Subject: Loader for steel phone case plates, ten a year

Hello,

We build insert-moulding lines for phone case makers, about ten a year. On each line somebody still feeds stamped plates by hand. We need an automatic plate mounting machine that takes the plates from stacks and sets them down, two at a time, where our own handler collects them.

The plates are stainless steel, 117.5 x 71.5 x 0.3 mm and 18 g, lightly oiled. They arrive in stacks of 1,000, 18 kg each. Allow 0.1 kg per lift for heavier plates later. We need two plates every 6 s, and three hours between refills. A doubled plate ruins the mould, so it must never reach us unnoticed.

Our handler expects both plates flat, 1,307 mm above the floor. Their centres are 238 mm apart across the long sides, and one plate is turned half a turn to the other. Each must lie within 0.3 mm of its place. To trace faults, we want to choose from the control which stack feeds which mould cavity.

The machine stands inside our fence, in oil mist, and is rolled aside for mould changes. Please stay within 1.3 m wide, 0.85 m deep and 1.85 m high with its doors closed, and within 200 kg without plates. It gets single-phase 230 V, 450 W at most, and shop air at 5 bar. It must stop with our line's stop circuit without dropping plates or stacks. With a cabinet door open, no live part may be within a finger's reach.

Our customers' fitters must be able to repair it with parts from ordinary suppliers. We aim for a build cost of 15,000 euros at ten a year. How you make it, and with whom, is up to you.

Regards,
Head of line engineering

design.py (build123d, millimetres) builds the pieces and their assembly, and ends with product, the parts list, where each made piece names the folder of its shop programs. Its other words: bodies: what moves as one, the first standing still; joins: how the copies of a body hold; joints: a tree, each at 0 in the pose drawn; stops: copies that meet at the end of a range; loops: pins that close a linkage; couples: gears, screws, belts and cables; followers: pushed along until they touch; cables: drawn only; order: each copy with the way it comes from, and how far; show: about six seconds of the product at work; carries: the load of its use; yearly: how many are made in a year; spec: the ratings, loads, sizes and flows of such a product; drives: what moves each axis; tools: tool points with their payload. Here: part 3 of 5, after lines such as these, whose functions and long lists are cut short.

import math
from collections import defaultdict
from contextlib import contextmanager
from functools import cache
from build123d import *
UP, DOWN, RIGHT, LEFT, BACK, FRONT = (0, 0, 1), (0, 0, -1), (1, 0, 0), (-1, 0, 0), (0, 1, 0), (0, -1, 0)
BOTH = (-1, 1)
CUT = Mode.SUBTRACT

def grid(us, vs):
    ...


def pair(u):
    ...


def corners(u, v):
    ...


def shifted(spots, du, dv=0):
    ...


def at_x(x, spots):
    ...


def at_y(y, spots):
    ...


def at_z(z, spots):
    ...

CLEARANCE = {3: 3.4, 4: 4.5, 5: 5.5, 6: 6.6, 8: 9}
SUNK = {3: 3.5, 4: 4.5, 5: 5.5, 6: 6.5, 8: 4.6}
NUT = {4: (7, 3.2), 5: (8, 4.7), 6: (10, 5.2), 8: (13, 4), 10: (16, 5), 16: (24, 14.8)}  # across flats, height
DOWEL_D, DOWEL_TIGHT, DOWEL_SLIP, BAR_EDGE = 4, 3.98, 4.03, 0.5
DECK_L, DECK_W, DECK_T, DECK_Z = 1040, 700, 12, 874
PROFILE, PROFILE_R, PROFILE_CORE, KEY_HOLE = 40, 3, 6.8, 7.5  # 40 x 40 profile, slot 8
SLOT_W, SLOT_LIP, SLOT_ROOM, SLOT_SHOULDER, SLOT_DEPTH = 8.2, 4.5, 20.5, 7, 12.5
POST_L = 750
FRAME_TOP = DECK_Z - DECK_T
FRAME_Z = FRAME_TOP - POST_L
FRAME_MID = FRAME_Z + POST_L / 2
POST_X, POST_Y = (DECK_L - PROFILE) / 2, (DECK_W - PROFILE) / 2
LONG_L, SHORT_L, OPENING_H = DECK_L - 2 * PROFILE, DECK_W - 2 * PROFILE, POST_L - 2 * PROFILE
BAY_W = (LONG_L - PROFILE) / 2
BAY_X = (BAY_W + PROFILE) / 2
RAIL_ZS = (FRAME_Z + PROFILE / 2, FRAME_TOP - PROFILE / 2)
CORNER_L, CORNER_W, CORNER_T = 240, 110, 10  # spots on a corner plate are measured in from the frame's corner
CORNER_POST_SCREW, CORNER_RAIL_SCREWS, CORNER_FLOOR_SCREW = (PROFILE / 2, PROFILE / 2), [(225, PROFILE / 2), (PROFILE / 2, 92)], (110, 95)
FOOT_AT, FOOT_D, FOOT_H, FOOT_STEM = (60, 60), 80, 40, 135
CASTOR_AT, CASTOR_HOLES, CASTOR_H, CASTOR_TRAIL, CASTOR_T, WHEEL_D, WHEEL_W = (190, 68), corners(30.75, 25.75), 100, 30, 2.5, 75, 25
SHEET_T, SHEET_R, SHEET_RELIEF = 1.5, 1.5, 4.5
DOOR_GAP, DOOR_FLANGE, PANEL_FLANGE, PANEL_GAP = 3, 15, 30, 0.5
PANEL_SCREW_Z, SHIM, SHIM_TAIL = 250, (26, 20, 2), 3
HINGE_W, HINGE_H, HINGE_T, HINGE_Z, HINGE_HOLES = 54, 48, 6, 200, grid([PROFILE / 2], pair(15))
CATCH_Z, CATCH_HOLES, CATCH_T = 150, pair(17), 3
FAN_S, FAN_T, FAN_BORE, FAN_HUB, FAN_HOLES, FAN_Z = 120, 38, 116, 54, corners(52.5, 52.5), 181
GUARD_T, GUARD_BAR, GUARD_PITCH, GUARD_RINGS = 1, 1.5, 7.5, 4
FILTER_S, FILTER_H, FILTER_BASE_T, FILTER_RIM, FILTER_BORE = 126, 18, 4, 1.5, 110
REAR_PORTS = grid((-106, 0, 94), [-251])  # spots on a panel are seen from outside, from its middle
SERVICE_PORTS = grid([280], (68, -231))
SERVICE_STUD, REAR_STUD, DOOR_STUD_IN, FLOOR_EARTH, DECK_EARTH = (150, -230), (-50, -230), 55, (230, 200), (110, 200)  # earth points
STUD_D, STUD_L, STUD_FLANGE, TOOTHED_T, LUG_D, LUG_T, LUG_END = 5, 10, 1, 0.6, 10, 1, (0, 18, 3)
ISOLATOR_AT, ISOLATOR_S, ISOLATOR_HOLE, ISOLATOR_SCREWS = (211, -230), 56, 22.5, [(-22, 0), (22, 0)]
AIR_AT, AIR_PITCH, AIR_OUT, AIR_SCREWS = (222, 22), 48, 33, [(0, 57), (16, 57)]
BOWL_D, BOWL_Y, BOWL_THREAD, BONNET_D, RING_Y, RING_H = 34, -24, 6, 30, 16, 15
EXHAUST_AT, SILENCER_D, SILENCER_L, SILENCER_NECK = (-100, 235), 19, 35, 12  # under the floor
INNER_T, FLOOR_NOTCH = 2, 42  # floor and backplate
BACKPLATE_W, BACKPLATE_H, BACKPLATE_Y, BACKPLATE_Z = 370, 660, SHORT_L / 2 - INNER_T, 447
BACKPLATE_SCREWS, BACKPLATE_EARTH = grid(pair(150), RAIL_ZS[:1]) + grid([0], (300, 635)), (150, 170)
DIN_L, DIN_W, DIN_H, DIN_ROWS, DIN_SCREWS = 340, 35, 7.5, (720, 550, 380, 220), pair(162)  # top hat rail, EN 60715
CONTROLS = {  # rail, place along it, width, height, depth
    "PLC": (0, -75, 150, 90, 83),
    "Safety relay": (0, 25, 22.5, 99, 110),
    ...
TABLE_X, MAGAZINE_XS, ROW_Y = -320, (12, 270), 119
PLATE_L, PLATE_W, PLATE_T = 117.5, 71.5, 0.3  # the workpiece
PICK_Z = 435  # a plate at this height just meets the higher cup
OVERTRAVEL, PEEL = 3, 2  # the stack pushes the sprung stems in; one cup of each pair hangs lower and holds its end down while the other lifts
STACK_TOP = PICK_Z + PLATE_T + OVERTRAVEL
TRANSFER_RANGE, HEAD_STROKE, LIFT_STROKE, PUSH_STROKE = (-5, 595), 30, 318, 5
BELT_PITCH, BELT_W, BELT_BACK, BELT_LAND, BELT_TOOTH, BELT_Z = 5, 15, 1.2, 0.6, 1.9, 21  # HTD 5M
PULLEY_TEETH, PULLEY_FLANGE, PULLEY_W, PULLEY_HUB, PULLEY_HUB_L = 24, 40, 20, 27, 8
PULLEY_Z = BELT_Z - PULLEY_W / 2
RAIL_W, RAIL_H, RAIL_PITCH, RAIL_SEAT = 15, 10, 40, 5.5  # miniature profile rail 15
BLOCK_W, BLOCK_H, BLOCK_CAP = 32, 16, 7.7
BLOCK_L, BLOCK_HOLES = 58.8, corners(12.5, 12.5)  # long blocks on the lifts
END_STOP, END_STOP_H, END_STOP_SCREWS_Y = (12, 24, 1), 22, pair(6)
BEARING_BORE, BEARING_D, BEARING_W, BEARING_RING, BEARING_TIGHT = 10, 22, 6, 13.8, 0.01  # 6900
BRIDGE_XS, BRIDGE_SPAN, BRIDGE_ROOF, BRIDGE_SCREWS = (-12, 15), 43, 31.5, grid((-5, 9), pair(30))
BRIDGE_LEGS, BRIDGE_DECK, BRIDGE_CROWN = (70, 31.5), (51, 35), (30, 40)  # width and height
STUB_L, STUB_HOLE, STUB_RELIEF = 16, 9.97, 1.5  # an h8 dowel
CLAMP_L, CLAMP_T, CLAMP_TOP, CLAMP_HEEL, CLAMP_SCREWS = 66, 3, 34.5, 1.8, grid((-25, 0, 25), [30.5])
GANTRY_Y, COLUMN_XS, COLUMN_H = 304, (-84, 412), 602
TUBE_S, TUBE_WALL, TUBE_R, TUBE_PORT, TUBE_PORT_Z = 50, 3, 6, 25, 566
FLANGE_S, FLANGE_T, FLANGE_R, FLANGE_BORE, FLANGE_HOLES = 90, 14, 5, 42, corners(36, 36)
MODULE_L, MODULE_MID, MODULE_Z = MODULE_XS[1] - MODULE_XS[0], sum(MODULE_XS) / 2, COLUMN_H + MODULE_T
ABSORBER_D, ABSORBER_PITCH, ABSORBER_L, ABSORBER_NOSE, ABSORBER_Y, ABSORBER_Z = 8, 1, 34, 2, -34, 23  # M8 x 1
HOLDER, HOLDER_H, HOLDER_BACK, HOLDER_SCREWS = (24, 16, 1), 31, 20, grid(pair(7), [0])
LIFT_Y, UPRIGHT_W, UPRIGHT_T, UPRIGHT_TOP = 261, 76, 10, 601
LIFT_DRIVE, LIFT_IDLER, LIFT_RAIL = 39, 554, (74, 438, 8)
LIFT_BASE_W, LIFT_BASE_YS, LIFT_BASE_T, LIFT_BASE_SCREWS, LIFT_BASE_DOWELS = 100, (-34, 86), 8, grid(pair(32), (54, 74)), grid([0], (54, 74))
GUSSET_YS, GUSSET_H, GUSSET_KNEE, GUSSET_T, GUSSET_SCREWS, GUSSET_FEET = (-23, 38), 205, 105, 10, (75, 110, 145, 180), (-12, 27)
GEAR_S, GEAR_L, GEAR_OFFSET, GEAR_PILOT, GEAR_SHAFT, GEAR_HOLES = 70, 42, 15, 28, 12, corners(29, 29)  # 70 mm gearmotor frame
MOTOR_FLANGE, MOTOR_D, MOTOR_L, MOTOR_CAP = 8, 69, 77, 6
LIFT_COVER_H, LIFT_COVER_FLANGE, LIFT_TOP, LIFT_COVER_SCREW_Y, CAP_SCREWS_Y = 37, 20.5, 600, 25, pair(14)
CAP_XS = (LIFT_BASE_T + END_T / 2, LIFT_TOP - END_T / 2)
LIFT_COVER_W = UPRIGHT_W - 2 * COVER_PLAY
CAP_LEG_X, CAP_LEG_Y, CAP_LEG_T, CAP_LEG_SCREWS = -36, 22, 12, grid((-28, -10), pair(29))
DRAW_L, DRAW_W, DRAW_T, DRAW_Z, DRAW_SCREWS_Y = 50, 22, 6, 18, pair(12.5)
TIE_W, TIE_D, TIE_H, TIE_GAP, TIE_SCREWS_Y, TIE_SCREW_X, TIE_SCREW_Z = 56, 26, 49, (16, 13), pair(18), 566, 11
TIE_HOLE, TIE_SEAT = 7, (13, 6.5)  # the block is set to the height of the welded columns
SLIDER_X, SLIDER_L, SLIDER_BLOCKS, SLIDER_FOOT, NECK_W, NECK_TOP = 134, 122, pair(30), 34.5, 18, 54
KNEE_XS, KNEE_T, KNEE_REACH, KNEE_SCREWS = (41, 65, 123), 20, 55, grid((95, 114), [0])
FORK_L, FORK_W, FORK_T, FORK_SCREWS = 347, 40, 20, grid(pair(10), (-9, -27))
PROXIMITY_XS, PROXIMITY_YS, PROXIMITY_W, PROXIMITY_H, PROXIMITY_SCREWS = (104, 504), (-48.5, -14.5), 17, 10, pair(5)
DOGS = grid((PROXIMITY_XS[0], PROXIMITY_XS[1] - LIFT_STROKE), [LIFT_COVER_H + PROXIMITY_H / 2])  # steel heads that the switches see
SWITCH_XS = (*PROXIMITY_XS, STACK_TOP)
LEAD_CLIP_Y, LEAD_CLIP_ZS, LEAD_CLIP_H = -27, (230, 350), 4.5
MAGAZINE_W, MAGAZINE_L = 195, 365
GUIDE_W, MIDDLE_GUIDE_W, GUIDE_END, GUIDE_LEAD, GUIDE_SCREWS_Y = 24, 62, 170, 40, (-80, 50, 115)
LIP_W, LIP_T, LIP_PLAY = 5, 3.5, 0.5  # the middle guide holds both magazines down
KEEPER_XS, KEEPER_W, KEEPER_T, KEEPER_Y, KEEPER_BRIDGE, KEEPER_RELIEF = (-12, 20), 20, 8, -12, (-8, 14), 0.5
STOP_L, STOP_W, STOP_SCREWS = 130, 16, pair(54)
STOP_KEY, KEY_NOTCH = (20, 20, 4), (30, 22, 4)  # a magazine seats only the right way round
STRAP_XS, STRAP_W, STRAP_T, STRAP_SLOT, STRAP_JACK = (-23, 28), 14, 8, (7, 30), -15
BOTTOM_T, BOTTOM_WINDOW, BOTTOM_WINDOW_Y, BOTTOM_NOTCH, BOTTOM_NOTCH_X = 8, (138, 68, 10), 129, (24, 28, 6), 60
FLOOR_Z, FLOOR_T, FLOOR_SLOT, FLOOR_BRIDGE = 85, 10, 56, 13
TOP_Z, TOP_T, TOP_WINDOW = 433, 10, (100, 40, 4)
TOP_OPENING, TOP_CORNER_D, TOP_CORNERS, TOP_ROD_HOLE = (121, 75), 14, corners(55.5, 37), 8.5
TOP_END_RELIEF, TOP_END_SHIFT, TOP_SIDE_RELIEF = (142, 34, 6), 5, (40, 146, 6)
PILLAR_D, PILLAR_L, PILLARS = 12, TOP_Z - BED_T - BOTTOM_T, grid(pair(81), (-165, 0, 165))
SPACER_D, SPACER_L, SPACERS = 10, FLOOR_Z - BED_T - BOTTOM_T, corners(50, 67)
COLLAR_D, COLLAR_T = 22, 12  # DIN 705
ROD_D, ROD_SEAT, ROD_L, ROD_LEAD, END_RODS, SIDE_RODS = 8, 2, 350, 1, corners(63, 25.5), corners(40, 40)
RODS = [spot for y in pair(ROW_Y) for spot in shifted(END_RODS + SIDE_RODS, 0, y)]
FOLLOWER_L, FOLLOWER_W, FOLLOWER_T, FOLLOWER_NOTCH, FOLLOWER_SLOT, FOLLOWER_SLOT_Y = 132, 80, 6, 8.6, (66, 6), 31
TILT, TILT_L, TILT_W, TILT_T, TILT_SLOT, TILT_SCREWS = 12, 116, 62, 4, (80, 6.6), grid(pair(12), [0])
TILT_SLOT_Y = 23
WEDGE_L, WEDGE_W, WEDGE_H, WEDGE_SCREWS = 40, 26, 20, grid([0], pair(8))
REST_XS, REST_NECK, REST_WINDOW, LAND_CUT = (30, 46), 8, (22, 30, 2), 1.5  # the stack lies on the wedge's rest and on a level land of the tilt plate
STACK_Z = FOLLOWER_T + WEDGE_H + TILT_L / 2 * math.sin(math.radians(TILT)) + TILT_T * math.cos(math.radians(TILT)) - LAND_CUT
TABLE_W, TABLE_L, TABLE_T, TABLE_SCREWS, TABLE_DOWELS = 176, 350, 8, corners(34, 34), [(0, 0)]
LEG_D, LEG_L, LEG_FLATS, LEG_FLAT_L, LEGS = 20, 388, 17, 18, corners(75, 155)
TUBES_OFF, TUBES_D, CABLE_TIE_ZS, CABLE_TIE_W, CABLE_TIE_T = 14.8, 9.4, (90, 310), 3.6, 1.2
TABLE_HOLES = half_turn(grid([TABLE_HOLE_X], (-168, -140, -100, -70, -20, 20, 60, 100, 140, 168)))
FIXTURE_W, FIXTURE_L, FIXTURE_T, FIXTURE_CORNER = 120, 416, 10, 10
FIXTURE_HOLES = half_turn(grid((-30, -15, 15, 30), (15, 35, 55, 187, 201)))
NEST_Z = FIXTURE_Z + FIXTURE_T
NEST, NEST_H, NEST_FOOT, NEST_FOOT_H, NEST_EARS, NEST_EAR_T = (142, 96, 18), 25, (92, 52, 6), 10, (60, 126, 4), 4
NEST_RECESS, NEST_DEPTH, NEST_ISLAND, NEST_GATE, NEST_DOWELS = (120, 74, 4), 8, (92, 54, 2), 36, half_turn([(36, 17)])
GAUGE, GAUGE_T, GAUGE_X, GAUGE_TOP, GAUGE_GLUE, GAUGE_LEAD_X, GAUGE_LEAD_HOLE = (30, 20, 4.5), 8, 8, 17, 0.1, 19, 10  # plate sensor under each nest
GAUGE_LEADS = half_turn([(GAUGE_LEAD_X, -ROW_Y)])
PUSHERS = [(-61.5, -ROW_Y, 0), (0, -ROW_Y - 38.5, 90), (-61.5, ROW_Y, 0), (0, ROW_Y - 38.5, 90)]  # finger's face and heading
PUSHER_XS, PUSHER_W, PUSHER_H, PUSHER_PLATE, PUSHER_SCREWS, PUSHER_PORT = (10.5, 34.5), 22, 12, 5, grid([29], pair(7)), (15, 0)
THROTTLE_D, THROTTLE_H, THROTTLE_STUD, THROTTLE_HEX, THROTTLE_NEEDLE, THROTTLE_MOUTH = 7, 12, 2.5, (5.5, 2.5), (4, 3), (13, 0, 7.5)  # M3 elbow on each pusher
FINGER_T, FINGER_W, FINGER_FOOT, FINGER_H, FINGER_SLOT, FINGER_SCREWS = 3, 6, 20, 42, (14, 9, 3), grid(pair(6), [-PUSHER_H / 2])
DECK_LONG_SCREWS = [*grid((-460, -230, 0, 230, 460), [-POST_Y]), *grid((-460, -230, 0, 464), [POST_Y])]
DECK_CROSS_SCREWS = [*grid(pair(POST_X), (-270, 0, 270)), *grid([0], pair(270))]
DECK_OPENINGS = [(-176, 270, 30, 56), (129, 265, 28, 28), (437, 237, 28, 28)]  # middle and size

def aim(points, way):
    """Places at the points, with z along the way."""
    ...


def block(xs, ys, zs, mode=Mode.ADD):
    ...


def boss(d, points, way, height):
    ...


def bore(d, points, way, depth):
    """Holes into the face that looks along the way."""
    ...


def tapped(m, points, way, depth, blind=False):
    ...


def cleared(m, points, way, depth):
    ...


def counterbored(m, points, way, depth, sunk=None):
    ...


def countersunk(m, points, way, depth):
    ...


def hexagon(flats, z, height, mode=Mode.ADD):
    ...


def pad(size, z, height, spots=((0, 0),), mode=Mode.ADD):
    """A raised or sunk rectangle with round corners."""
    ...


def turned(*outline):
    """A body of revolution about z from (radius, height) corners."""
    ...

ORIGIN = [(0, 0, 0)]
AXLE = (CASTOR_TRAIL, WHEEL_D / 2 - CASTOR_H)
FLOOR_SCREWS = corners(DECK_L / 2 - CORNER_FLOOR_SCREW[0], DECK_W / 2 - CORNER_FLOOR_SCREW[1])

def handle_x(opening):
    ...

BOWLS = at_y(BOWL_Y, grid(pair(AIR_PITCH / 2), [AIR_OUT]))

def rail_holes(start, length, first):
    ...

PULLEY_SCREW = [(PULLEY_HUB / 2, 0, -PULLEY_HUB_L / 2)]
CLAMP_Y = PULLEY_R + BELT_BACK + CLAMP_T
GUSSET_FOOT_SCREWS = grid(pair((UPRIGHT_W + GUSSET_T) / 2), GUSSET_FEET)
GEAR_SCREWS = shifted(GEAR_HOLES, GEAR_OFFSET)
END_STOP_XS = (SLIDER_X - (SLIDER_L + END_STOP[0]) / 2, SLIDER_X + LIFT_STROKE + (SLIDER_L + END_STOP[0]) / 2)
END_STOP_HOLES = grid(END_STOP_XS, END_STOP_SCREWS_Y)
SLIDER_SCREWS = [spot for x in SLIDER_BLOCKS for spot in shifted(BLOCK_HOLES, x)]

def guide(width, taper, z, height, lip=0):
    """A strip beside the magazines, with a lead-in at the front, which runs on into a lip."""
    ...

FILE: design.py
@cache
def make_middle_guide():
    under, taper = BOTTOM_T + LIP_PLAY, 10
    with BuildPart() as strip:
        guide(MIDDLE_GUIDE_W, taper, 0, under)
        guide(MIDDLE_GUIDE_W, taper, under, LIP_T, LIP_W)
        counterbored(5, at_z(under + LIP_T, grid([0], GUIDE_SCREWS_Y)), UP, under + LIP_T, SUNK[5] + LIP_PLAY + LIP_T)
    return strip.part


@cache
def make_magazine_stop():
    with BuildPart() as stop:
        with BuildSketch() as outline:
            RectangleRounded(STOP_L, STOP_W, 2)
            with Locations((0, -STOP_W / 2)):
                RectangleRounded(*STOP_KEY)
            fillet([v for v in outline.vertices() if math.isclose(abs(v.X), STOP_KEY[0] / 2) and math.isclose(v.Y, -STOP_W / 2)], 4.5)
        extrude(amount=BOTTOM_T)
        counterbored(5, at_z(BOTTOM_T, grid(STOP_SCREWS, [0])), UP, BOTTOM_T)
    return stop.part


@cache
def make_side_lock():
    """Its heel stands on the guide and its toe on the magazine; the screw between them draws it down."""
    with BuildPart() as lock:
        pad((KEEPER_XS[1] - KEEPER_XS[0], KEEPER_W, 2), 0, KEEPER_T, [(sum(KEEPER_XS) / 2, 0)])
        block(KEEPER_BRIDGE, pair(KEEPER_W / 2), (0, KEEPER_RELIEF), CUT)
        cleared(5, [(0, 0, KEEPER_T)], UP, KEEPER_T)
    return lock.part


@cache
def make_strap_clamp():
    with BuildPart() as strap:
        with BuildSketch():
            with Locations((sum(STRAP_XS) / 2, 0)):
                RectangleRounded(STRAP_XS[1] - STRAP_XS[0], STRAP_W, 2)
            with Locations((STRAP_SLOT[0], 0)):
                SlotOverall(STRAP_SLOT[1], CLEARANCE[5], mode=CUT)
        extrude(amount=STRAP_T)
        tapped(4, [(STRAP_JACK, 0, STRAP_T)], UP, STRAP_T)
    return strap.part


@cache
def make_magazine_bottom():
    with BuildPart() as plate:
        pad((MAGAZINE_W, MAGAZINE_L, 8), 0, BOTTOM_T)
        pad(BOTTOM_WINDOW, 0, BOTTOM_T, grid([0], pair(BOTTOM_WINDOW_Y)), CUT)
        pad(BOTTOM_NOTCH, 0, BOTTOM_T, [(BOTTOM_NOTCH_X, -MAGAZINE_L / 2)], CUT)
        pad(KEY_NOTCH, 0, BOTTOM_T, [(0, MAGAZINE_L / 2)], CUT)
        countersunk(5, at_z(0, PILLARS + SPACERS), DOWN, BOTTOM_T)
    return plate.part


@cache
def make_magazine_floor():
    with BuildPart() as plate:
        with BuildSketch() as outline:
            Rectangle(MAGAZINE_W, MAGAZINE_L)
            chamfer(outline.vertices(), 5)
            with Locations((0, FLOOR_BRIDGE)):
                RectangleRounded(FLOOR_SLOT, MAGAZINE_L, 6, mode=CUT)
        extrude(amount=FLOOR_T)
        bore(PILLAR_D + 0.2, at_z(FLOOR_T, PILLARS), UP, FLOOR_T)
        counterbored(5, at_z(FLOOR_T, SPACERS), UP, FLOOR_T)
        cleared(4, at_z(FLOOR_T, RODS), UP, FLOOR_T)
        bore(ROD_D + 0.1, at_z(FLOOR_T, RODS), UP, ROD_SEAT)
    return plate.part


@cache
def make_magazine_top():
    with BuildSketch() as opening:
        RectangleRounded(*TOP_OPENING, 6)
        RectangleRounded(*TOP_SIDE_RELIEF)
        with Locations((TOP_END_SHIFT, 0)):
            RectangleRounded(*TOP_END_RELIEF)
        with Locations(*TOP_CORNERS):
            Circle(TOP_CORNER_D / 2)
        with Locations(*END_RODS, *SIDE_RODS):  # they wrap two thirds of each rod's tip
            Circle(TOP_ROD_HOLE / 2)
    with BuildPart() as plate:
        with BuildSketch():
            RectangleRounded(MAGAZINE_W, MAGAZINE_L, 5)
            with Locations(Pos(0, -ROW_Y), Pos(0, ROW_Y) * Rot(0, 0, 180)):
                add(opening.sketch, mode=CUT)
            RectangleRounded(*TOP_WINDOW, mode=CUT)
        extrude(amount=TOP_T)
        counterbored(5, at_z(TOP_T, PILLARS), UP, TOP_T)
    return plate.part


def round_bar(d, length, lead=BAR_EDGE):
    r = d / 2
    turned((0, 0), (r - BAR_EDGE, 0), (r, BAR_EDGE), (r, length - lead), (r - lead, length), (0, length))


def tapped_ends(m, length, depth):
    tapped(m, ORIGIN, DOWN, depth, blind=True)
    tapped(m, [(0, 0, length)], UP, depth, blind=True)


@cache
def make_magazine_post():
    with BuildPart() as post:
        round_bar(PILLAR_D, PILLAR_L)
        tapped_ends(5, PILLAR_L, 10)
    return post.part


@cache
def make_magazine_spacer():
    with BuildPart() as spacer:
        round_bar(SPACER_D, SPACER_L)
        tapped_ends(5, SPACER_L, 10)
    return spacer.part


@cache
def make_guide_rod():
    with BuildPart() as rod:
        round_bar(ROD_D, ROD_L, ROD_LEAD)
        tapped(4, ORIGIN, DOWN, 9.5, blind=True)
    return rod.part


@cache
def make_shaft_collar():
    with BuildPart() as collar:
        Cylinder(COLLAR_D / 2, COLLAR_T)
        Hole(PILLAR_D / 2)
        tapped(6, [(COLLAR_D / 2, 0, 0)], RIGHT, COLLAR_D / 2)
    return collar.part


@cache
def make_stack_follower():
    with BuildPart() as follower:
        with BuildSketch():
            RectangleRounded(FOLLOWER_L, FOLLOWER_W, 6)
            with Locations(*[(x + math.copysign(5, x), y) for x, y in END_RODS]):
                SlotCenterToCenter(10, FOLLOWER_NOTCH, mode=CUT)
            with Locations(*SIDE_RODS):
                Circle(FOLLOWER_NOTCH / 2, mode=CUT)
            with Locations(*grid([0], pair(FOLLOWER_SLOT_Y))):
                SlotOverall(*FOLLOWER_SLOT, mode=CUT)
        extrude(amount=FOLLOWER_T)
        countersunk(4, at_z(0, WEDGE_SCREWS), DOWN, FOLLOWER_T)
    return follower.part


SLOPE = Pos(0, 0, WEDGE_H) * Rot(0, TILT, 0)


@cache
def make_tilt_wedge():
    end, (near, far), top = WEDGE_L / 2, REST_XS, STACK_Z - FOLLOWER_T
    rise = end * math.tan(math.radians(TILT))
    with BuildPart() as wedge:
        with BuildSketch(Plane.XZ) as outline:
            Polygon((-end, 0), (far, 0), (far, top), (near, top), (near, REST_NECK), (end, REST_NECK), (end, WEDGE_H - rise), (-end, WEDGE_H + rise), align=None)
            fillet(outline.vertices().group_by(Axis.Y)[1], 4.5)
        extrude(amount=WEDGE_W / 2, both=True)
        tapped(4, at_z(0, WEDGE_SCREWS), DOWN, 8, blind=True)
        with Locations(SLOPE):
            tapped(4, at_z(0, TILT_SCREWS), UP, 9.5, blind=True)
    return wedge.part


@cache
def make_tilt_plate():
    with BuildPart() as plate:
        with BuildSketch():
            RectangleRounded(TILT_L, TILT_W, 8)
            with Locations(*grid([0], pair(TILT_SLOT_Y))):
                SlotOverall(*TILT_SLOT, mode=CUT)
            with Locations((sum(REST_XS) / 2, 0)):
                RectangleRounded(*REST_WINDOW, mode=CUT)
        extrude(amount=TILT_T)
        split(bisect_by=Plane(SLOPE.inverse() * Pos(0, 0, STACK_Z - FOLLOWER_T)), keep=Keep.BOTTOM)
        countersunk(4, at_z(TILT_T, TILT_SCREWS), UP, TILT_T)
    return plate.part


@cache
def make_steel_plate():
    with BuildPart() as plate:
        with BuildSketch():
            RectangleRounded(PLATE_L, PLATE_W, 5)
            # The end windows are bridged under the cups; for a plate that is open there, cups and strips are set in their slots
            for spots, size in ((grid([-46], pair(19)), (12, 14, 2)), (grid([46], pair(16)), (12, 8, 2)), ([(25, 0)], (8, 12, 1))):
                with Locations(*spots):
                    RectangleRounded(*size, mode=CUT)
            with Locations(*corners(36, 28), (50, 26), (50, -26), (8, 26)):
                Circle(1.6, mode=CUT)
        extrude(amount=PLATE_T)
    return plate.part


# ======== Table
def heading(x, y, angle, z=0):
    return Pos(x, y, z) * Rot(0, 0, angle)


def finger_slots(pushers, height):
    pad(FINGER_SLOT, 0, height, [heading(*pusher) * Pos((PUSH_STROKE - FINGER_T) / 2, 0) for pusher in pushers], CUT)


@cache
def make_table_base():
    with BuildPart() as base:
        pad((TABLE_W, TABLE_L, 2), 0, TABLE_T)
        counterbored(8, at_z(0, LEGS), DOWN, TABLE_T)
        counterbored(6, at_z(TABLE_T, TABLE_SCREWS), UP, TABLE_T, TABLE_T / 2)
        bore(DOWEL_SLIP, at_z(TABLE_T, TABLE_DOWELS), UP, TABLE_T)
    return base.part


@cache
def make_table_post():
    with BuildPart() as post:
        round_bar(LEG_D, LEG_L)
        tapped_ends(8, LEG_L, 16)
        for side in BOTH:
            block(pair(LEG_D / 2), (side * LEG_FLATS / 2, side * LEG_D), ((LEG_L - LEG_FLAT_L) / 2, (LEG_L + LEG_FLAT_L) / 2), CUT)
    return post.part


@cache
def make_cable_tie():
    """Drawn round a table post and the tubes at +x of it."""
    with BuildPart() as tie:
        with BuildSketch():
            for strap, mode in ((CABLE_TIE_T, Mode.ADD), (0, CUT)):
                post, tubes = LEG_D / 2 + strap, TUBES_D / 2 + strap
                u = (post - tubes) / TUBES_OFF
                v = math.sqrt(1 - u * u)
                Circle(post, mode=mode)
                with Locations((TUBES_OFF, 0)):
                    Circle(tubes, mode=mode)
                Polygon((post * u, post * v), (post * u, -post * v), (TUBES_OFF + tubes * u, -tubes * v), (TUBES_OFF + tubes * u, tubes * v), align=None, mode=mode)
        extrude(amount=CABLE_TIE_W / 2, both=True)
        block(pair(3.2), (LEG_D / 2 + 0.4, LEG_D / 2 + 5), pair(3.1))
    return tie.part


@cache
def make_table_top():
    with BuildPart() as top:
        pad((TABLE_W, TABLE_L, 2), 0, TABLE_T)
        counterbored(8, at_z(TABLE_T, LEGS), UP, TABLE_T)
        tapped(5, at_z(TABLE_T, TABLE_HOLES), UP, TABLE_T)
        finger_slots(PUSHERS, TABLE_T)
        bore(GAUGE_LEAD_HOLE, at_z(TABLE_T, GAUGE_LEADS), UP, TABLE_T)
        with Locations(*[heading(*pusher) for pusher in PUSHERS]):
            tapped(3, at_z(TABLE_T, PUSHER_SCREWS), UP, TABLE_T)
    return top.part


FIXTURE_DOWELS = [spot for y in pair(ROW_Y) for spot in shifted(NEST_DOWELS, 0, y)]


@cache
def make_fixture_plate():
    with BuildPart() as plate:
        with BuildSketch() as outline:
            Rectangle(FIXTURE_W, FIXTURE_L)
            chamfer(outline.vertices(), FIXTURE_CORNER)
        extrude(amount=FIXTURE_T)
        tapped(5, at_z(FIXTURE_T, FIXTURE_HOLES), UP, FIXTURE_T)
        bore(DOWEL_TIGHT, at_z(FIXTURE_T, FIXTURE_DOWELS), UP, FIXTURE_T)
        finger_slots(PUSHERS, FIXTURE_T)
        bore(GAUGE_LEAD_HOLE, at_z(FIXTURE_T, GAUGE_LEADS), UP, FIXTURE_T)
    return plate.part


@cache
def make_nest():
    floor = NEST_H - NEST_DEPTH
    (end_x, _, _), (_, side_y, _) = PUSHERS[:2]
    with BuildPart() as nest:
        pad(NEST_FOOT, 0, NEST_FOOT_H)
        pad(NEST, NEST_FOOT_H, NEST_H - NEST_FOOT_H)
        with BuildSketch(Plane.XY.offset(NEST_FOOT_H)) as ears:
            RectangleRounded(*NEST)
            RectangleRounded(*NEST_EARS)
            fillet([v for v in ears.vertices() if math.isclose(abs(v.X), NEST_EARS[0] / 2) and math.isclose(abs(v.Y), NEST[1] / 2)], 5.5)
        extrude(amount=NEST_EAR_T)
        pad(NEST_RECESS, floor, NEST_DEPTH, mode=CUT)
        block((-NEST[0], 0), pair(NEST_GATE / 2), (floor, NEST_H), CUT)
        pad(NEST_ISLAND, floor, PICK_Z - PEEL - NEST_Z - floor)
        pad((GAUGE[0] + 2 * GAUGE_GLUE, GAUGE[1] + 2 * GAUGE_GLUE, GAUGE[2] + GAUGE_GLUE), 0, GAUGE_TOP, [(GAUGE_X, 0)], CUT)
        finger_slots([(end_x, 0, 0), (-end_x, 0, 180), (0, side_y + ROW_Y, 90), (0, -side_y - ROW_Y, 270)], NEST_H)
        bore(DOWEL_SLIP, at_z(NEST_H, NEST_DOWELS), UP, NEST_H)
    return nest.part


@cache
def make_pusher_cylinder():
    middle = -PUSHER_H / 2
    with BuildPart() as body:
        block(PUSHER_XS, pair(PUSHER_W / 2), (-PUSHER_H, 0))
        tapped(3, at_z(-PUSHER_H, [PUSHER_PORT]), DOWN, 3)
        bore(3.06, at_x(PUSHER_XS[0], grid((-7, 0, 7), [middle])), LEFT, 14.5)
        bore(6, [(PUSHER_XS[0] + 6.5, 0, middle)], LEFT, PUSH_STROKE + 3)
        cleared(3, at_z(0, PUSHER_SCREWS), UP, PUSHER_H)
    return body.part


@cache
def make_pusher_throttle():
    """Its needle meters the air into the cylinder and so sets the finger's speed; the air leaves freely."""
    (flats, collar), (needle, proud) = THROTTLE_HEX, THROTTLE_NEEDLE
    with BuildPart() as throttle:
        boss(3, ORIGIN, DOWN, THROTTLE_STUD)
        hexagon(flats, 0, collar)
        boss(THROTTLE_D, [(0, 0, collar)], UP, THROTTLE_H - collar)
        boss(needle, [(0, 0, THROTTLE_H)], UP, proud)
        with Locations((0, 0, THROTTLE_H + proud)):
            Box(needle, 0.6, 2, mode=CUT)
        boss(THROTTLE_D - 0.5, [THROTTLE_MOUTH], LEFT, THROTTLE_MOUTH[0])
        bore(3, [THROTTLE_MOUTH], RIGHT, THROTTLE_MOUTH[0] + 1)  # push-in port for 3 mm tube
        bore(1.2, [(0, 0, -THROTTLE_STUD)], DOWN, THROTTLE_STUD + THROTTLE_MOUTH[2])
    return throttle.part

@cache
def make_pusher_rods():
    middle = -PUSHER_H / 2
    with BuildPart() as rods:
        block((0, PUSHER_PLATE), pair(FINGER_FOOT / 2), (1 - PUSHER_H, -1))
        boss(3, at_x(0, grid((-7, 0, 7), [middle])), RIGHT, 19)
        boss(5.94, [(PUSHER_XS[0] + 6.5, 0, middle)], RIGHT, 3)
        tapped(3, at_x(0, FINGER_SCREWS), LEFT, 4)
    return rods.part


@cache
def make_pusher_finger():
    with BuildPart() as finger:
        with BuildSketch(Plane.YZ):
            with Locations((0, -PUSHER_H / 2)):
                RectangleRounded(FINGER_FOOT, PUSHER_H - 2, 1)
                RectangleRounded(FINGER_W, FINGER_H + PUSHER_H / 2, 1, align=(Align.CENTER, Align.MIN))
        extrude(amount=-FINGER_T)
        cleared(3, at_x(0, FINGER_SCREWS), RIGHT, FINGER_T)
    return finger.part


# ======== Places of the copies, in the order of assembly
places, bodies, joins, joints, couples, stops, followers, drives, order, hardware = defaultdict(list), defaultdict(list, frame=[]), [], [], [], [], [], [], [], {}
frames, benches, lugs = [Location()], [order], {}
HERE, ON_DECK, INSIDE = Location(), Pos(0, 0, DECK_Z), Pos(0, 0, -SHEET_T) * Rot(180, 0, 0)
STANDARDS = {"Cap": "ISO4762", "Button": "ISO7380", "Countersunk": "ISO10642", "Set": "ISO4026"}


def point(spot):
    return [round(v, 4) for v in (frames[-1] * Pos(*spot)).position]


def direction(way):
    return [round(a - b, 4) for a, b in zip(point(way), point((0, 0, 0)))]


def facing(origin, x, z):
    return Plane(origin, x_dir=x, z_dir=z).location


@contextmanager
def within(place):
    frames.append(frames[-1] * place)
    yield
    frames.pop()


@contextmanager
def group(name, way=UP, travel=40, **path):
    """What is built on the bench and then goes in as one."""
    benches.append([])
    yield
    steps = benches.pop()
    benches[-1] += [{"group": name, "steps": steps}, {"put": ["@" + name], **(path or {"from": direction(way), "travel": travel})}]


def unit(parts, way=UP, travel=40, **how):
    """One step of the assembly; a part is (piece, place) or (piece, place, body)."""
    names = []
    for piece, place, *body in parts:
        places[piece].append(frames[-1] * place)
        names.append(f"{piece}-{len(places[piece])}")
        bodies[body[0] if body else "frame"].append(names[-1])
    way_in = {"from": direction(way), "travel": travel} if benches[-1] and not {"in_place", "path"} & set(how) else {}
    benches[-1].append({"put": names, **way_in, **how})
    return names


def put(piece, place=HERE, way=UP, travel=40, body="frame", **how):
    return unit([(piece, place, body)], way, travel, **how)[0]


def put_all(piece, spots, way=UP, travel=40, body="frame", **how):
    return unit([(piece, spot if isinstance(spot, Location) else Pos(*spot), body) for spot in spots], way, travel, **how)


def screws(kind, m, length, points, way=UP, body="frame", reach=2, then=()):
    """Above the deck they go in with medium threadlocker, but for those of the side locks and straps."""
    piece = f"{kind} screw M{m}x{length}"
    hardware[piece] = {"bought": f"{STANDARDS[kind]} M{m}x{length}", "finish": "blackened steel"}
    how = {"path": [direction(move) for move in (Vector(way) * (length + reach), *then)]} if then else {}
    return put_all(piece, aim(points, way), way, length + reach, body, **how)


def nuts(m, points, way, body="frame", travel=12):
    hardware[f"Nut M{m}"] = {"bought": f"ISO4032 M{m}"}
    return put_all(f"Nut M{m}", aim(points, way), way, travel, body)


def washers(m, points, way, body="frame"):
    hardware[f"Washer M{m}"] = {"bought": f"ISO7089 M{m}"}
    return put_all(f"Washer M{m}", aim(points, way), way, 20, body)


def slot_nuts(m, points, way, along):
    """Hammer nuts drop into the slot under these points of a profile's face, and turn a quarter."""
    for spot in points:
        put(f"Slot nut M{m}", facing(spot, along, way) * Pos(0, 0, -SLOT_LIP), way, 15, turn={"at": point(spot), "axis": direction(way), "angle": 90})


def dowels(length, points, into, body="frame", d=DOWEL_D):
    hardware[f"Dowel {d}x{length}"] = {"bought": f"ISO2338 {d}x{length}"}
    joins.extend([pin, into, "press"] for pin in put_all(f"Dowel {d}x{length}", points, body=body))


def clinch_nuts(m, points, way, into):
    hardware[f"Clinch nut M{m}"] = {"bought": f"CLINCH M{m}"}
    joins.extend([nut, into, "press"] for nut in put_all(f"Clinch nut M{m}", aim(points, way), way, 5))


def earth_lug(name, body="frame"):
    put("Toothed washer", body=body)
    with within(Pos(0, 0, TOOTHED_T)):
        put("Earth lug", body=body)
        lugs[name] = point(LUG_END)


def earth_screw(name):
    """A lug on the face z = 0, under a screw that holds nothing else."""
    earth_lug(name)
    screws("Button", 5, 10, [(0, 0, TOOTHED_T + LUG_T)])


def earth_stud(name, sheet, spot, body="frame"):
    """Welded to the inside of a panel or door and masked when that is coated; its lug hangs down."""
    with within(Pos(*spot) * INSIDE * Rot(0, 0, 0 if direction(BACK)[2] > 0 else 180)):
        joins.append([put("Earth stud", body=body), sheet, "weld"])
        with within(Pos(0, 0, STUD_FLANGE)):
            earth_lug(name, body)
            nuts(5, [(0, 0, TOOTHED_T + LUG_T)], UP, body)


def joint(name, kind, on, at, axis, span=None, **more):
    joints.append({"name": name, "type": kind, "on": on, "moves": name, "at": point(at), "axis": direction(axis), **({"range": list(span)} if span else {}), **more})


def end_screws(middle, axis, length):
    """Started in a member's ends; their heads slide into the slots of its neighbours and are drawn up through the key holes."""
    for side in BOTH:
        way = Vector(axis) * side
        screws("Button", 8, 20, [Vector(middle) + way * (length / 2 + SLOT_LIP)], tuple(way))


def build_frame():
    low, high = RAIL_ZS
    along_x, along_y = Rot(0, 90, 0), Rot(90, 0, 0)
    put("Short rail", Pos(0, 0, high) * along_y)
    end_screws((0, 0, high), BACK, SHORT_L)
    for y, side in zip(pair(POST_Y), ("front", "rear")):
        with group(f"{side} frame", RIGHT, LONG_L / 2 + PROFILE):
            put("Centre post", Pos(0, y, FRAME_MID))
            end_screws((0, y, FRAME_MID), UP, OPENING_H)
            put_all("Long rail", [Pos(0, y, z) * along_x for z in RAIL_ZS], RIGHT, LONG_L / 2 + PROFILE)
        for z in RAIL_ZS:
            end_screws((0, y, z), RIGHT, LONG_L)
    for x, side in zip(pair(POST_X), ("left", "right")):
        put_all("Corner post", at_z(FRAME_MID, grid([x], pair(POST_Y))), UP, POST_L + 10)
        for z, level in zip(RAIL_ZS, ("lower", "upper")):
            with group(f"{level} {side} rail", UP, FRAME_TOP + PROFILE - z):
                put("Short rail", Pos(x, 0, z) * along_y)
                end_screws((x, 0, z), BACK, SHORT_L)
    under = FRAME_Z - CORNER_T
    for sx, sy in corners(1, 1):
        def inward(z, *spots):
            return [(sx * (DECK_L / 2 - u), sy * (DECK_W / 2 - v), z) for u, v in spots]

        for spot, along in zip(CORNER_RAIL_SCREWS, (RIGHT, BACK)):
            slot_nuts(6, inward(FRAME_Z, spot), DOWN, along)
        put("Corner plate", facing(*inward(under + CORNER_T / 2, (0, 0)), (-sx, 0, 0), (0, 0, sx * sy)) * Pos(0, 0, -CORNER_T / 2), DOWN)
        screws("Cap", 8, 20, inward(under, CORNER_POST_SCREW), DOWN)
        screws("Cap", 6, 20, inward(under, *CORNER_RAIL_SCREWS), DOWN)
        castor = facing(*inward(under, CASTOR_AT), (-sy, 0, 0), UP)
        wheel = castor * Pos(AXLE[0], 0, AXLE[1]) * along_y
        unit([("Castor fork", castor), ("Castor wheel", wheel)], DOWN)  # it swivels and rolls once the feet are wound up
        for side, holes in zip((sx, -sx), (CASTOR_HOLES[:2], CASTOR_HOLES[2:])):
            screws("Button", 8, 12, inward(under - CASTOR_T, *shifted(holes, *CASTOR_AT)), DOWN, then=[(30 * side, 0, 0), (0, 200 * sy, 0)])
        with group(f"foot {len(places['Levelling foot']) + 1}", DOWN, 50):
            put_all("Levelling foot", inward(0, FOOT_AT))
            nuts(16, inward(under - NUT[16][1], FOOT_AT), UP, travel=FOOT_STEM)
    with within(Pos(0, 0, FRAME_Z)), group("floor", path=[[0, 0, 100], [DECK_L, 0, 0]]):
        put("Cabinet floor")
        with within(Pos(*FLOOR_EARTH, INNER_T)):
            earth_screw("floor")
        nuts(5, at_z(0, [FLOOR_EARTH]), DOWN)
    screws("Button", 5, 10, at_z(FRAME_Z + INNER_T, FLOOR_SCREWS))


def build_controls():
    def on_plate(x, z, out=0):
        return facing((x, BACKPLATE_Y - out, z), RIGHT, FRONT)

    slot_nuts(5, at_y(SHORT_L / 2, BACKPLATE_SCREWS[:2]), FRONT, RIGHT)
    slot_nuts(5, at_y(SHORT_L / 2, BACKPLATE_SCREWS[2:]), FRONT, UP)
    through_end_door = [[0, -150, 0], [0, 0, PROFILE], [DECK_L, 0, 0]]
    with group("control panel", path=through_end_door):
        plate = put("Backplate", on_plate(0, BACKPLATE_Z))
        clinch_nuts(4, at_y(SHORT_L / 2, grid(DIN_SCREWS, DIN_ROWS)), BACK, plate)
        rails = put_all("DIN rail", [on_plate(0, z) for z in DIN_ROWS], FRONT)
        screws("Button", 4, 6, at_y(BACKPLATE_Y - 1, grid(DIN_SCREWS, DIN_ROWS)), FRONT)
        for name, (row, x, *_) in CONTROLS.items():
            joins.append([put(name, on_plate(x, DIN_ROWS[row], DIN_H), FRONT), rails[row], "snap"])
        with within(on_plate(*BACKPLATE_EARTH)):
            earth_screw("backplate")
        nuts(5, at_y(SHORT_L / 2, [BACKPLATE_EARTH]), BACK)
    screws("Button", 5, 10, at_y(BACKPLATE_Y, BACKPLATE_SCREWS), FRONT, then=through_end_door)
    put("Exhaust silencer", Pos(*EXHAUST_AT, FRAME_Z), DOWN)
    put("Silencer nut", Pos(*EXHAUST_AT, FRAME_Z + INNER_T), path=[[0, 0, PROFILE], *through_end_door])


@contextmanager
def panel_in(name, place, width):
    spots = grid(pair(PANEL_SCREW_Z), [-PROFILE / 2])
    with within(place):
        for side in BOTH:
            slot_nuts(5, at_x(side * width / 2, spots), (-side, 0, 0), BACK)
        with group(name, UP, 80):
            yield
        for side in BOTH:
            from_inside = [(0, 0, -100), (0, POST_L, 0)]
            shims = [facing(spot, DOWN, (-side, 0, 0)) for spot in at_x(side * width / 2, spots)]
            put_all("Panel shim", shims, path=[direction(move) for move in ((0, 0, -PROFILE), (-side * PROFILE, 0, 0), *from_inside)])
            screws("Button", 5, 10, at_x(side * (width / 2 - PANEL_GAP - SHEET_T), spots), (-side, 0, 0), then=from_inside)


def build_panels():
    """The only fan blows in through a filter, so that clean air leaves by every gap."""
    for x, name, piece, ports in ((-BAY_X, "left rear panel", "Rear panel", REAR_PORTS[1:]), (BAY_X, "right rear panel", "Fan panel", [])):
        with panel_in(name, facing((x, DECK_W / 2, FRAME_MID), LEFT, BACK), BAY_W):
            earth_stud(name, put(piece), REAR_STUD)
            if piece == "Fan panel":
                base = put("Filter base", Pos(0, FAN_Z))
                with within(Pos(0, FAN_Z) * INSIDE):
                    fan = Pos(0, 0, GUARD_T + FAN_T / 2) * Rot(0, 180, 0) * Pos(0, 0, -FAN_T / 2)
                    put("Fan guard")
                    unit([("Fan frame", fan), ("Fan rotor", fan)])
                    put("Fan guard", Pos(0, 0, GUARD_T + FAN_T))
                    screws("Cap", 4, 50, at_z(-SHEET_T - FILTER_BASE_T, FAN_HOLES), DOWN)
                    nuts(4, at_z(2 * GUARD_T + FAN_T, FAN_HOLES), UP)
                joins.append([put("Filter cassette", Pos(0, FAN_Z)), base, "snap"])
            put_all("Blanking grommet", [port for port in REAR_PORTS if port not in ports])
            for port in ports:
                put("Cable gland", Pos(*port) * INSIDE, DOWN)
                put("Gland nut", Pos(*port))
    with panel_in("service panel", facing((-DECK_L / 2, 0, FRAME_MID), FRONT, LEFT), SHORT_L):
        earth_stud("service panel", put("Service panel"), SERVICE_STUD)
        put("Panel grommet", Pos(*SERVICE_PORTS[0]))
        put("Blanking grommet", Pos(*SERVICE_PORTS[1]))
        with within(Pos(*ISOLATOR_AT)):
            plate, knob = unit([("Isolator plate", HERE), ("Isolator knob", HERE, "isolator")])
            joint("isolator", "hinge", "frame", (0, 0, 8), DOWN, (0, 90), holds_by=[plate, knob])
            put("Isolator switch", INSIDE, DOWN)
            screws("Cap", 4, 12, at_z(-SHEET_T - 3, ISOLATOR_SCREWS), DOWN)
        with within(Pos(*AIR_AT)):
            left, upright = -AIR_PITCH / 2, Rot(-90, 0, 0)
            bowls = [("Air bowl", Pos(*spot) * upright) for spot in BOWLS]
            case, *_, dial = unit([("Air unit", HERE), *bowls, ("Regulator ring", Pos(left, RING_Y, AIR_OUT) * upright), ("Gauge dial", Pos(left, 0, AIR_OUT + 43))])
            joins.append([dial, case, "press"])  # it comes fitted behind the gauge's window
            screws("Cap", 4, 10, at_z(3, AIR_SCREWS))
            nuts(4, at_z(-SHEET_T, AIR_SCREWS), DOWN)


def build_deck():
    slot_nuts(6, at_z(FRAME_TOP, DECK_LONG_SCREWS), UP, RIGHT)
    slot_nuts(6, at_z(FRAME_TOP, DECK_CROSS_SCREWS), UP, BACK)
    with within(ON_DECK), group("deck"):
        put("Deck")
        put("Deck grommet", Pos(*DECK_OPENINGS[1][:2]))
        with within(facing((*DECK_EARTH, -DECK_T), BACK, DOWN)):
            earth_screw("deck")
    screws("Cap", 6, 16, at_z(DECK_Z - SUNK[6], DECK_LONG_SCREWS + DECK_CROSS_SCREWS))


def build_doors():
    for name, piece, opening, place in (("left door", "Front door", BAY_W, facing((-BAY_X, -DECK_W / 2, FRAME_MID), RIGHT, FRONT)),
                                        ("right door", "Front door", BAY_W, facing((BAY_X, -DECK_W / 2, FRAME_MID), LEFT, FRONT)),
                                        ("end door", "End door", SHORT_L, facing((DECK_L / 2, 0, FRAME_MID), BACK, RIGHT))):
        edge = -opening / 2
        on_door, on_post = ([(edge + side * u, z + v) for z in pair(HINGE_Z) for u, v in HINGE_HOLES] for side in (1, -1))
        with within(place):
            with within(facing((-edge, CATCH_Z, -PROFILE / 2), FRONT, LEFT)):
                slot_nuts(5, at_z(0, grid(CATCH_HOLES, [0])), UP, RIGHT)
                catch = put("Magnetic catch")
                screws("Button", 5, 12, at_z(CATCH_T, grid(CATCH_HOLES, [0])))
            slot_nuts(5, at_z(0, on_post), UP, BACK)
            with group(name, UP, 60):
                leaf = put(piece, body=name)
                joins.append([put("Door handle", Pos(handle_x(opening), 0), body=name), leaf, "snap"])
                earth_stud(name, leaf, (edge + DOOR_STUD_IN, 0), name)
                for z in pair(HINGE_Z):
                    unit([("Hinge frame leaf", Pos(edge, z)), ("Hinge door leaf", Pos(edge, z), name)])
                screws("Countersunk", 5, 14, at_z(HINGE_T, on_door), body=name)
                nuts(5, at_z(-SHEET_T, on_door), DOWN, name)
            screws("Countersunk", 5, 16, at_z(HINGE_T, on_post))
            joint(name, "hinge", "frame", (edge, 0, HINGE_T), FRONT, (0, 180))
            stops.append({"joint": name, "at": 0, "between": [leaf, catch]})  # the catch also holds the door shut with 40 N


def build_column(name, x):
    with within(ON_DECK * Pos(x, GANTRY_Y)):
        with group(name, UP, 60):  # MIG fillet welds
            foot = put("Column foot")
            tube = put("Column tube", Pos(0, 0, FLANGE_T))
            cap = put("Column cap", Pos(0, 0, COLUMN_H - FLANGE_T))
            for flange, z, up in ((foot, FLANGE_T, 1), (cap, COLUMN_H - FLANGE_T, -1)):
                joins.append([tube, flange, "weld"])
                for side in BOTH:
                    rib = put("Column rib", facing((side * TUBE_S / 2, 0, z), (side, 0, 0), (0, -side * up, 0)), (side, 0, 0))
                    joins.extend([rib, other, "weld"] for other in (tube, flange))
        washers(6, at_z(FLANGE_T, FLANGE_HOLES), UP)
        screws("Cap", 6, 25, at_z(FLANGE_T + 1.6, FLANGE_HOLES))
        put("Column grommet", facing((0, TUBE_S / 2, TUBE_PORT_Z), RIGHT, BACK), BACK)


def build_guide(piece, rail, runner, blocks, body, span):
    start, length, _ = rail
    put(piece, Pos(start, 0))
    screws("Cap", 3, 12, at_z(RAIL_SEAT, rail_holes(*rail)))
    for x in blocks:
        put(runner, Pos(x, 0), RIGHT, start + length + BLOCK_L - x, body)
    joint(body, "slide", "frame", (blocks[0], 0, RAIL_H), RIGHT, span)


def bearing(z, way, wheel, body):
    _, outer = unit([("Bearing inner ring", Pos(0, 0, z)), ("Bearing outer ring", Pos(0, 0, z), body)], way, 10)
    joins.append([outer, wheel, "press"])


def build_belt(name, piece, pulley, on_shaft, idler_x):
    """Both pulleys are laid in the loose belt, and go on shaft and idler pin together with it."""
    motor, free, outer, drive_x = f"{name} motor", f"{name} idler", PULLEY_Z + PULLEY_W - BEARING_W, on_shaft.position.X
    with group(f"{name} belt"):
        with within(on_shaft):
            drive = put(pulley, Pos(0, 0, PULLEY_Z), body=motor)
            bearing(outer, UP, drive, motor)
            joint(motor, "hinge", "frame", (0, 0, 0), UP)
        with within(Pos(idler_x, 0)), group(free):
            idler = put("Idler pulley", Pos(0, 0, PULLEY_Z), body=free)
            put("Bearing spacer", Pos(0, 0, PULLEY_Z + BEARING_W))
            bearing(PULLEY_Z, DOWN, idler, free)
            bearing(outer, UP, idler, free)
            joint(free, "hinge", "frame", (0, 0, BELT_Z), UP)
        belt = put(piece, Pos(min(drive_x, idler_x), 0, BELT_Z), in_place="wound")
    put("E-clip", heading(idler_x, 0, 0 if drive_x < idler_x else 180, PULLEY_Z + PULLEY_W), LEFT if drive_x < idler_x else RIGHT, 30)
    couples.append({"follows": free, "drive": motor, "between": [idler, drive], "belt": belt})
    return drive, belt


def build_bridge(name):
    """Its stub finds the bearing; it is screwed down before the belt is drawn tight."""
    with group(f"{name} bridge"):
        dowels(STUB_L, [(0, 0, BRIDGE_CROWN[1] - STUB_L)], put("Pulley bridge"), d=BEARING_BORE)
    screws("Cap", 4, 35, at_z(BRIDGE_LEGS[1] - SUNK[4], BRIDGE_SCREWS))


def clamp_belt(body, x, carriage, drive, belt):
    put("Belt clamp", Pos(x, 0), body=body)
    screws("Button", 3, 16, at_y(CLAMP_Y, shifted(CLAMP_SCREWS, x)), BACK, body)
    couples.insert(-1, {"follows": f"{body} motor", "drive": body, "ratio": -360 / (PULLEY_TEETH * BELT_PITCH), "between": [drive, carriage], "belt": belt})


def build_lift(name, x):
    upright, motor = facing((0, 0, 0), UP, FRONT), f"{name} motor"
    with within(ON_DECK * Pos(x, LIFT_Y)):
        dowels(16, at_z(-9, LIFT_BASE_DOWELS), "Deck-1")
        with group(f"{name} stand", UP, 40):
            put("Lift upright", upright)
            for side in BOTH:
                put("Lift gusset", Pos(side * (UPRIGHT_W + GUSSET_T) / 2, 0), (side, 0, 0))
                screws("Button", 4, 20, at_x(side * (UPRIGHT_W / 2 + GUSSET_T), grid([UPRIGHT_T / 2], GUSSET_SCREWS)), (side, 0, 0))
            put("Lift base", way=DOWN)
            screws("Countersunk", 5, 16, at_z(0, GUSSET_FOOT_SCREWS), DOWN)
            with within(upright):
                build_guide("Lift rail", LIFT_RAIL, "Rail block", [SLIDER_X + u for u in SLIDER_BLOCKS], name, (0, LIFT_STROKE))
                ends = put_all("End stop", at_z(0, grid(END_STOP_XS, [0])))
                screws("Cap", 5, 30, at_z(END_STOP_H, END_STOP_HOLES))
                put("Lift cap", Pos(CAP_XS[0], 0))
                screws("Cap", 3, 16, at_z(-UPRIGHT_T, grid(CAP_XS[:1], CAP_SCREWS_Y)), DOWN)
                put("Lift top cap", Pos(CAP_XS[1], 0))
                screws("Cap", 5, 20, at_z(CAP_LEG_T, shifted(CAP_LEG_SCREWS, CAP_XS[1])))
                put("Idler yoke", Pos(LIFT_IDLER, 0))
                put("Idler pin", Pos(LIFT_IDLER, 0))
                washers(6, [(LIFT_IDLER, 0, -UPRIGHT_T)], DOWN)
                screws("Cap", 6, 20, [(LIFT_IDLER, 0, -UPRIGHT_T - 1.6)], DOWN)
                with within(facing((LIFT_TOP, 0, DRAW_Z), BACK, RIGHT)):
                    put("Draw plate")
                    screws("Button", 4, 25, at_z(DRAW_T, grid(DRAW_SCREWS_Y, [0])))
                put("Tie block", Pos(COLUMN_H, 0, -UPRIGHT_T), DOWN)
                washers(5, at_z(TIE_SEAT[1] - TIE_D - UPRIGHT_T, grid([TIE_SCREW_X], TIE_SCREWS_Y)), DOWN)
                screws("Cap", 5, 30, at_z(TIE_SEAT[1] - TIE_D - UPRIGHT_T - 1, grid([TIE_SCREW_X], TIE_SCREWS_Y)), DOWN)
        screws("Cap", 5, 16, at_z(LIFT_BASE_T, LIFT_BASE_SCREWS))
        with within(upright):
            with within(Pos(LIFT_DRIVE, 0)):
                back, keyed = -UPRIGHT_T - GEAR_L, Rot(0, 0, -90)
                _, case, shaft, _ = unit([("Lift motor", Pos(GEAR_OFFSET, 0, back)), ("Lift gearhead", Pos(0, 0, -UPRIGHT_T)), ("Lift shaft", keyed, motor), ("Parallel key", keyed, motor)], DOWN, 120)
                screws("Cap", 5, 60, at_z(back - MOTOR_FLANGE, GEAR_SCREWS), DOWN)
            pulley, belt = build_belt(name, "Lift belt", "Lift pulley", Pos(LIFT_DRIVE, 0) * keyed, LIFT_IDLER)
            with within(Pos(LIFT_DRIVE, 0)):
                with within(keyed * Pos(0, 0, PULLEY_Z)):
                    screws("Set", 4, 6, PULLEY_SCREW, RIGHT, motor, reach=40)
                build_bridge(name)
            with group(f"{name} slider"):
                slider = put("Lift slider", Pos(SLIDER_X, 0, BLOCK_H), body=name)
                screws("Cap", 4, 6, at_y(-NECK_W / 2, DOGS), FRONT, name)
            screws("Button", 3, 22, at_z(SLIDER_FOOT, shifted(SLIDER_SCREWS, SLIDER_X)), body=name)
            clamp_belt(name, SLIDER_X, slider, pulley, belt)
            stops.extend({"joint": name, "at": travel, "between": [slider, end]} for travel, end in zip((0, LIFT_STROKE), ends))
            switch_screws = [(height + u, -LIFT_COVER_SCREW_Y) for height in SWITCH_XS for u in PROXIMITY_SCREWS]
            put("Lift cover", heading(sum(CAP_XS) / 2, 0, 180))
            with group(f"{name} switch cover"):
                cover = put("Lift switch cover", Pos(sum(CAP_XS) / 2, 0))
                clinch_nuts(3, at_z(LIFT_COVER_H - SHEET_T, switch_screws), DOWN, cover)
            screws("Button", 3, 8, at_z(LIFT_COVER_H, grid(CAP_XS, pair(LIFT_COVER_SCREW_Y))))
            put_all("Proximity switch", at_z(LIFT_COVER_H, grid(PROXIMITY_XS, [0])))
            put("Stack sensor", Pos(STACK_TOP, 0, LIFT_COVER_H))
            screws("Cap", 3, 14, at_z(LIFT_COVER_H + PROXIMITY_H, switch_screws))
        joins.extend([clip, cover, "glue"] for clip in put_all("Lead clip", [facing((LIFT_COVER_W / 2, LEAD_CLIP_Y, z), BACK, RIGHT) for z in LEAD_CLIP_ZS], RIGHT))
        with within(Pos(0, -NECK_TOP - KNEE_T, KNEE_XS[1])):
            put("Fork bracket", way=FRONT, body=name)
            screws("Cap", 6, 25, [(u, SUNK[6], height - KNEE_XS[1]) for height, u in KNEE_SCREWS], FRONT, name)
            fork = put("Fork", travel=60, body=name)
            screws("Cap", 6, 25, at_z(FORK_T - SUNK[6], FORK_SCREWS), body=name)
    drives.append({"joint": name, "by": [case, shaft], "rated": 500, "peak": 520, "speed": 20, "brake": True})  # 9.6 N m at 10 rpm on a 38.2 pulley; the driver limits the torque to the gearhead's 10
    return fork


ON_MODULE = ON_DECK * Pos(0, GANTRY_Y, MODULE_Z)


def build_absorber(nose, side):
    with within(heading(nose, ABSORBER_Y, 90 - 90 * side)), group(f"absorber {len(places['Shock absorber']) + 1}"):
        put("Absorber holder", Pos(HOLDER_BACK, 0))
        absorber = put("Shock absorber", facing((0, 0, ABSORBER_Z), BACK, RIGHT), RIGHT)
        put("Absorber nut", facing((HOLDER_BACK - HOLDER[0] / 2, 0, ABSORBER_Z), BACK, LEFT), LEFT)
    return absorber
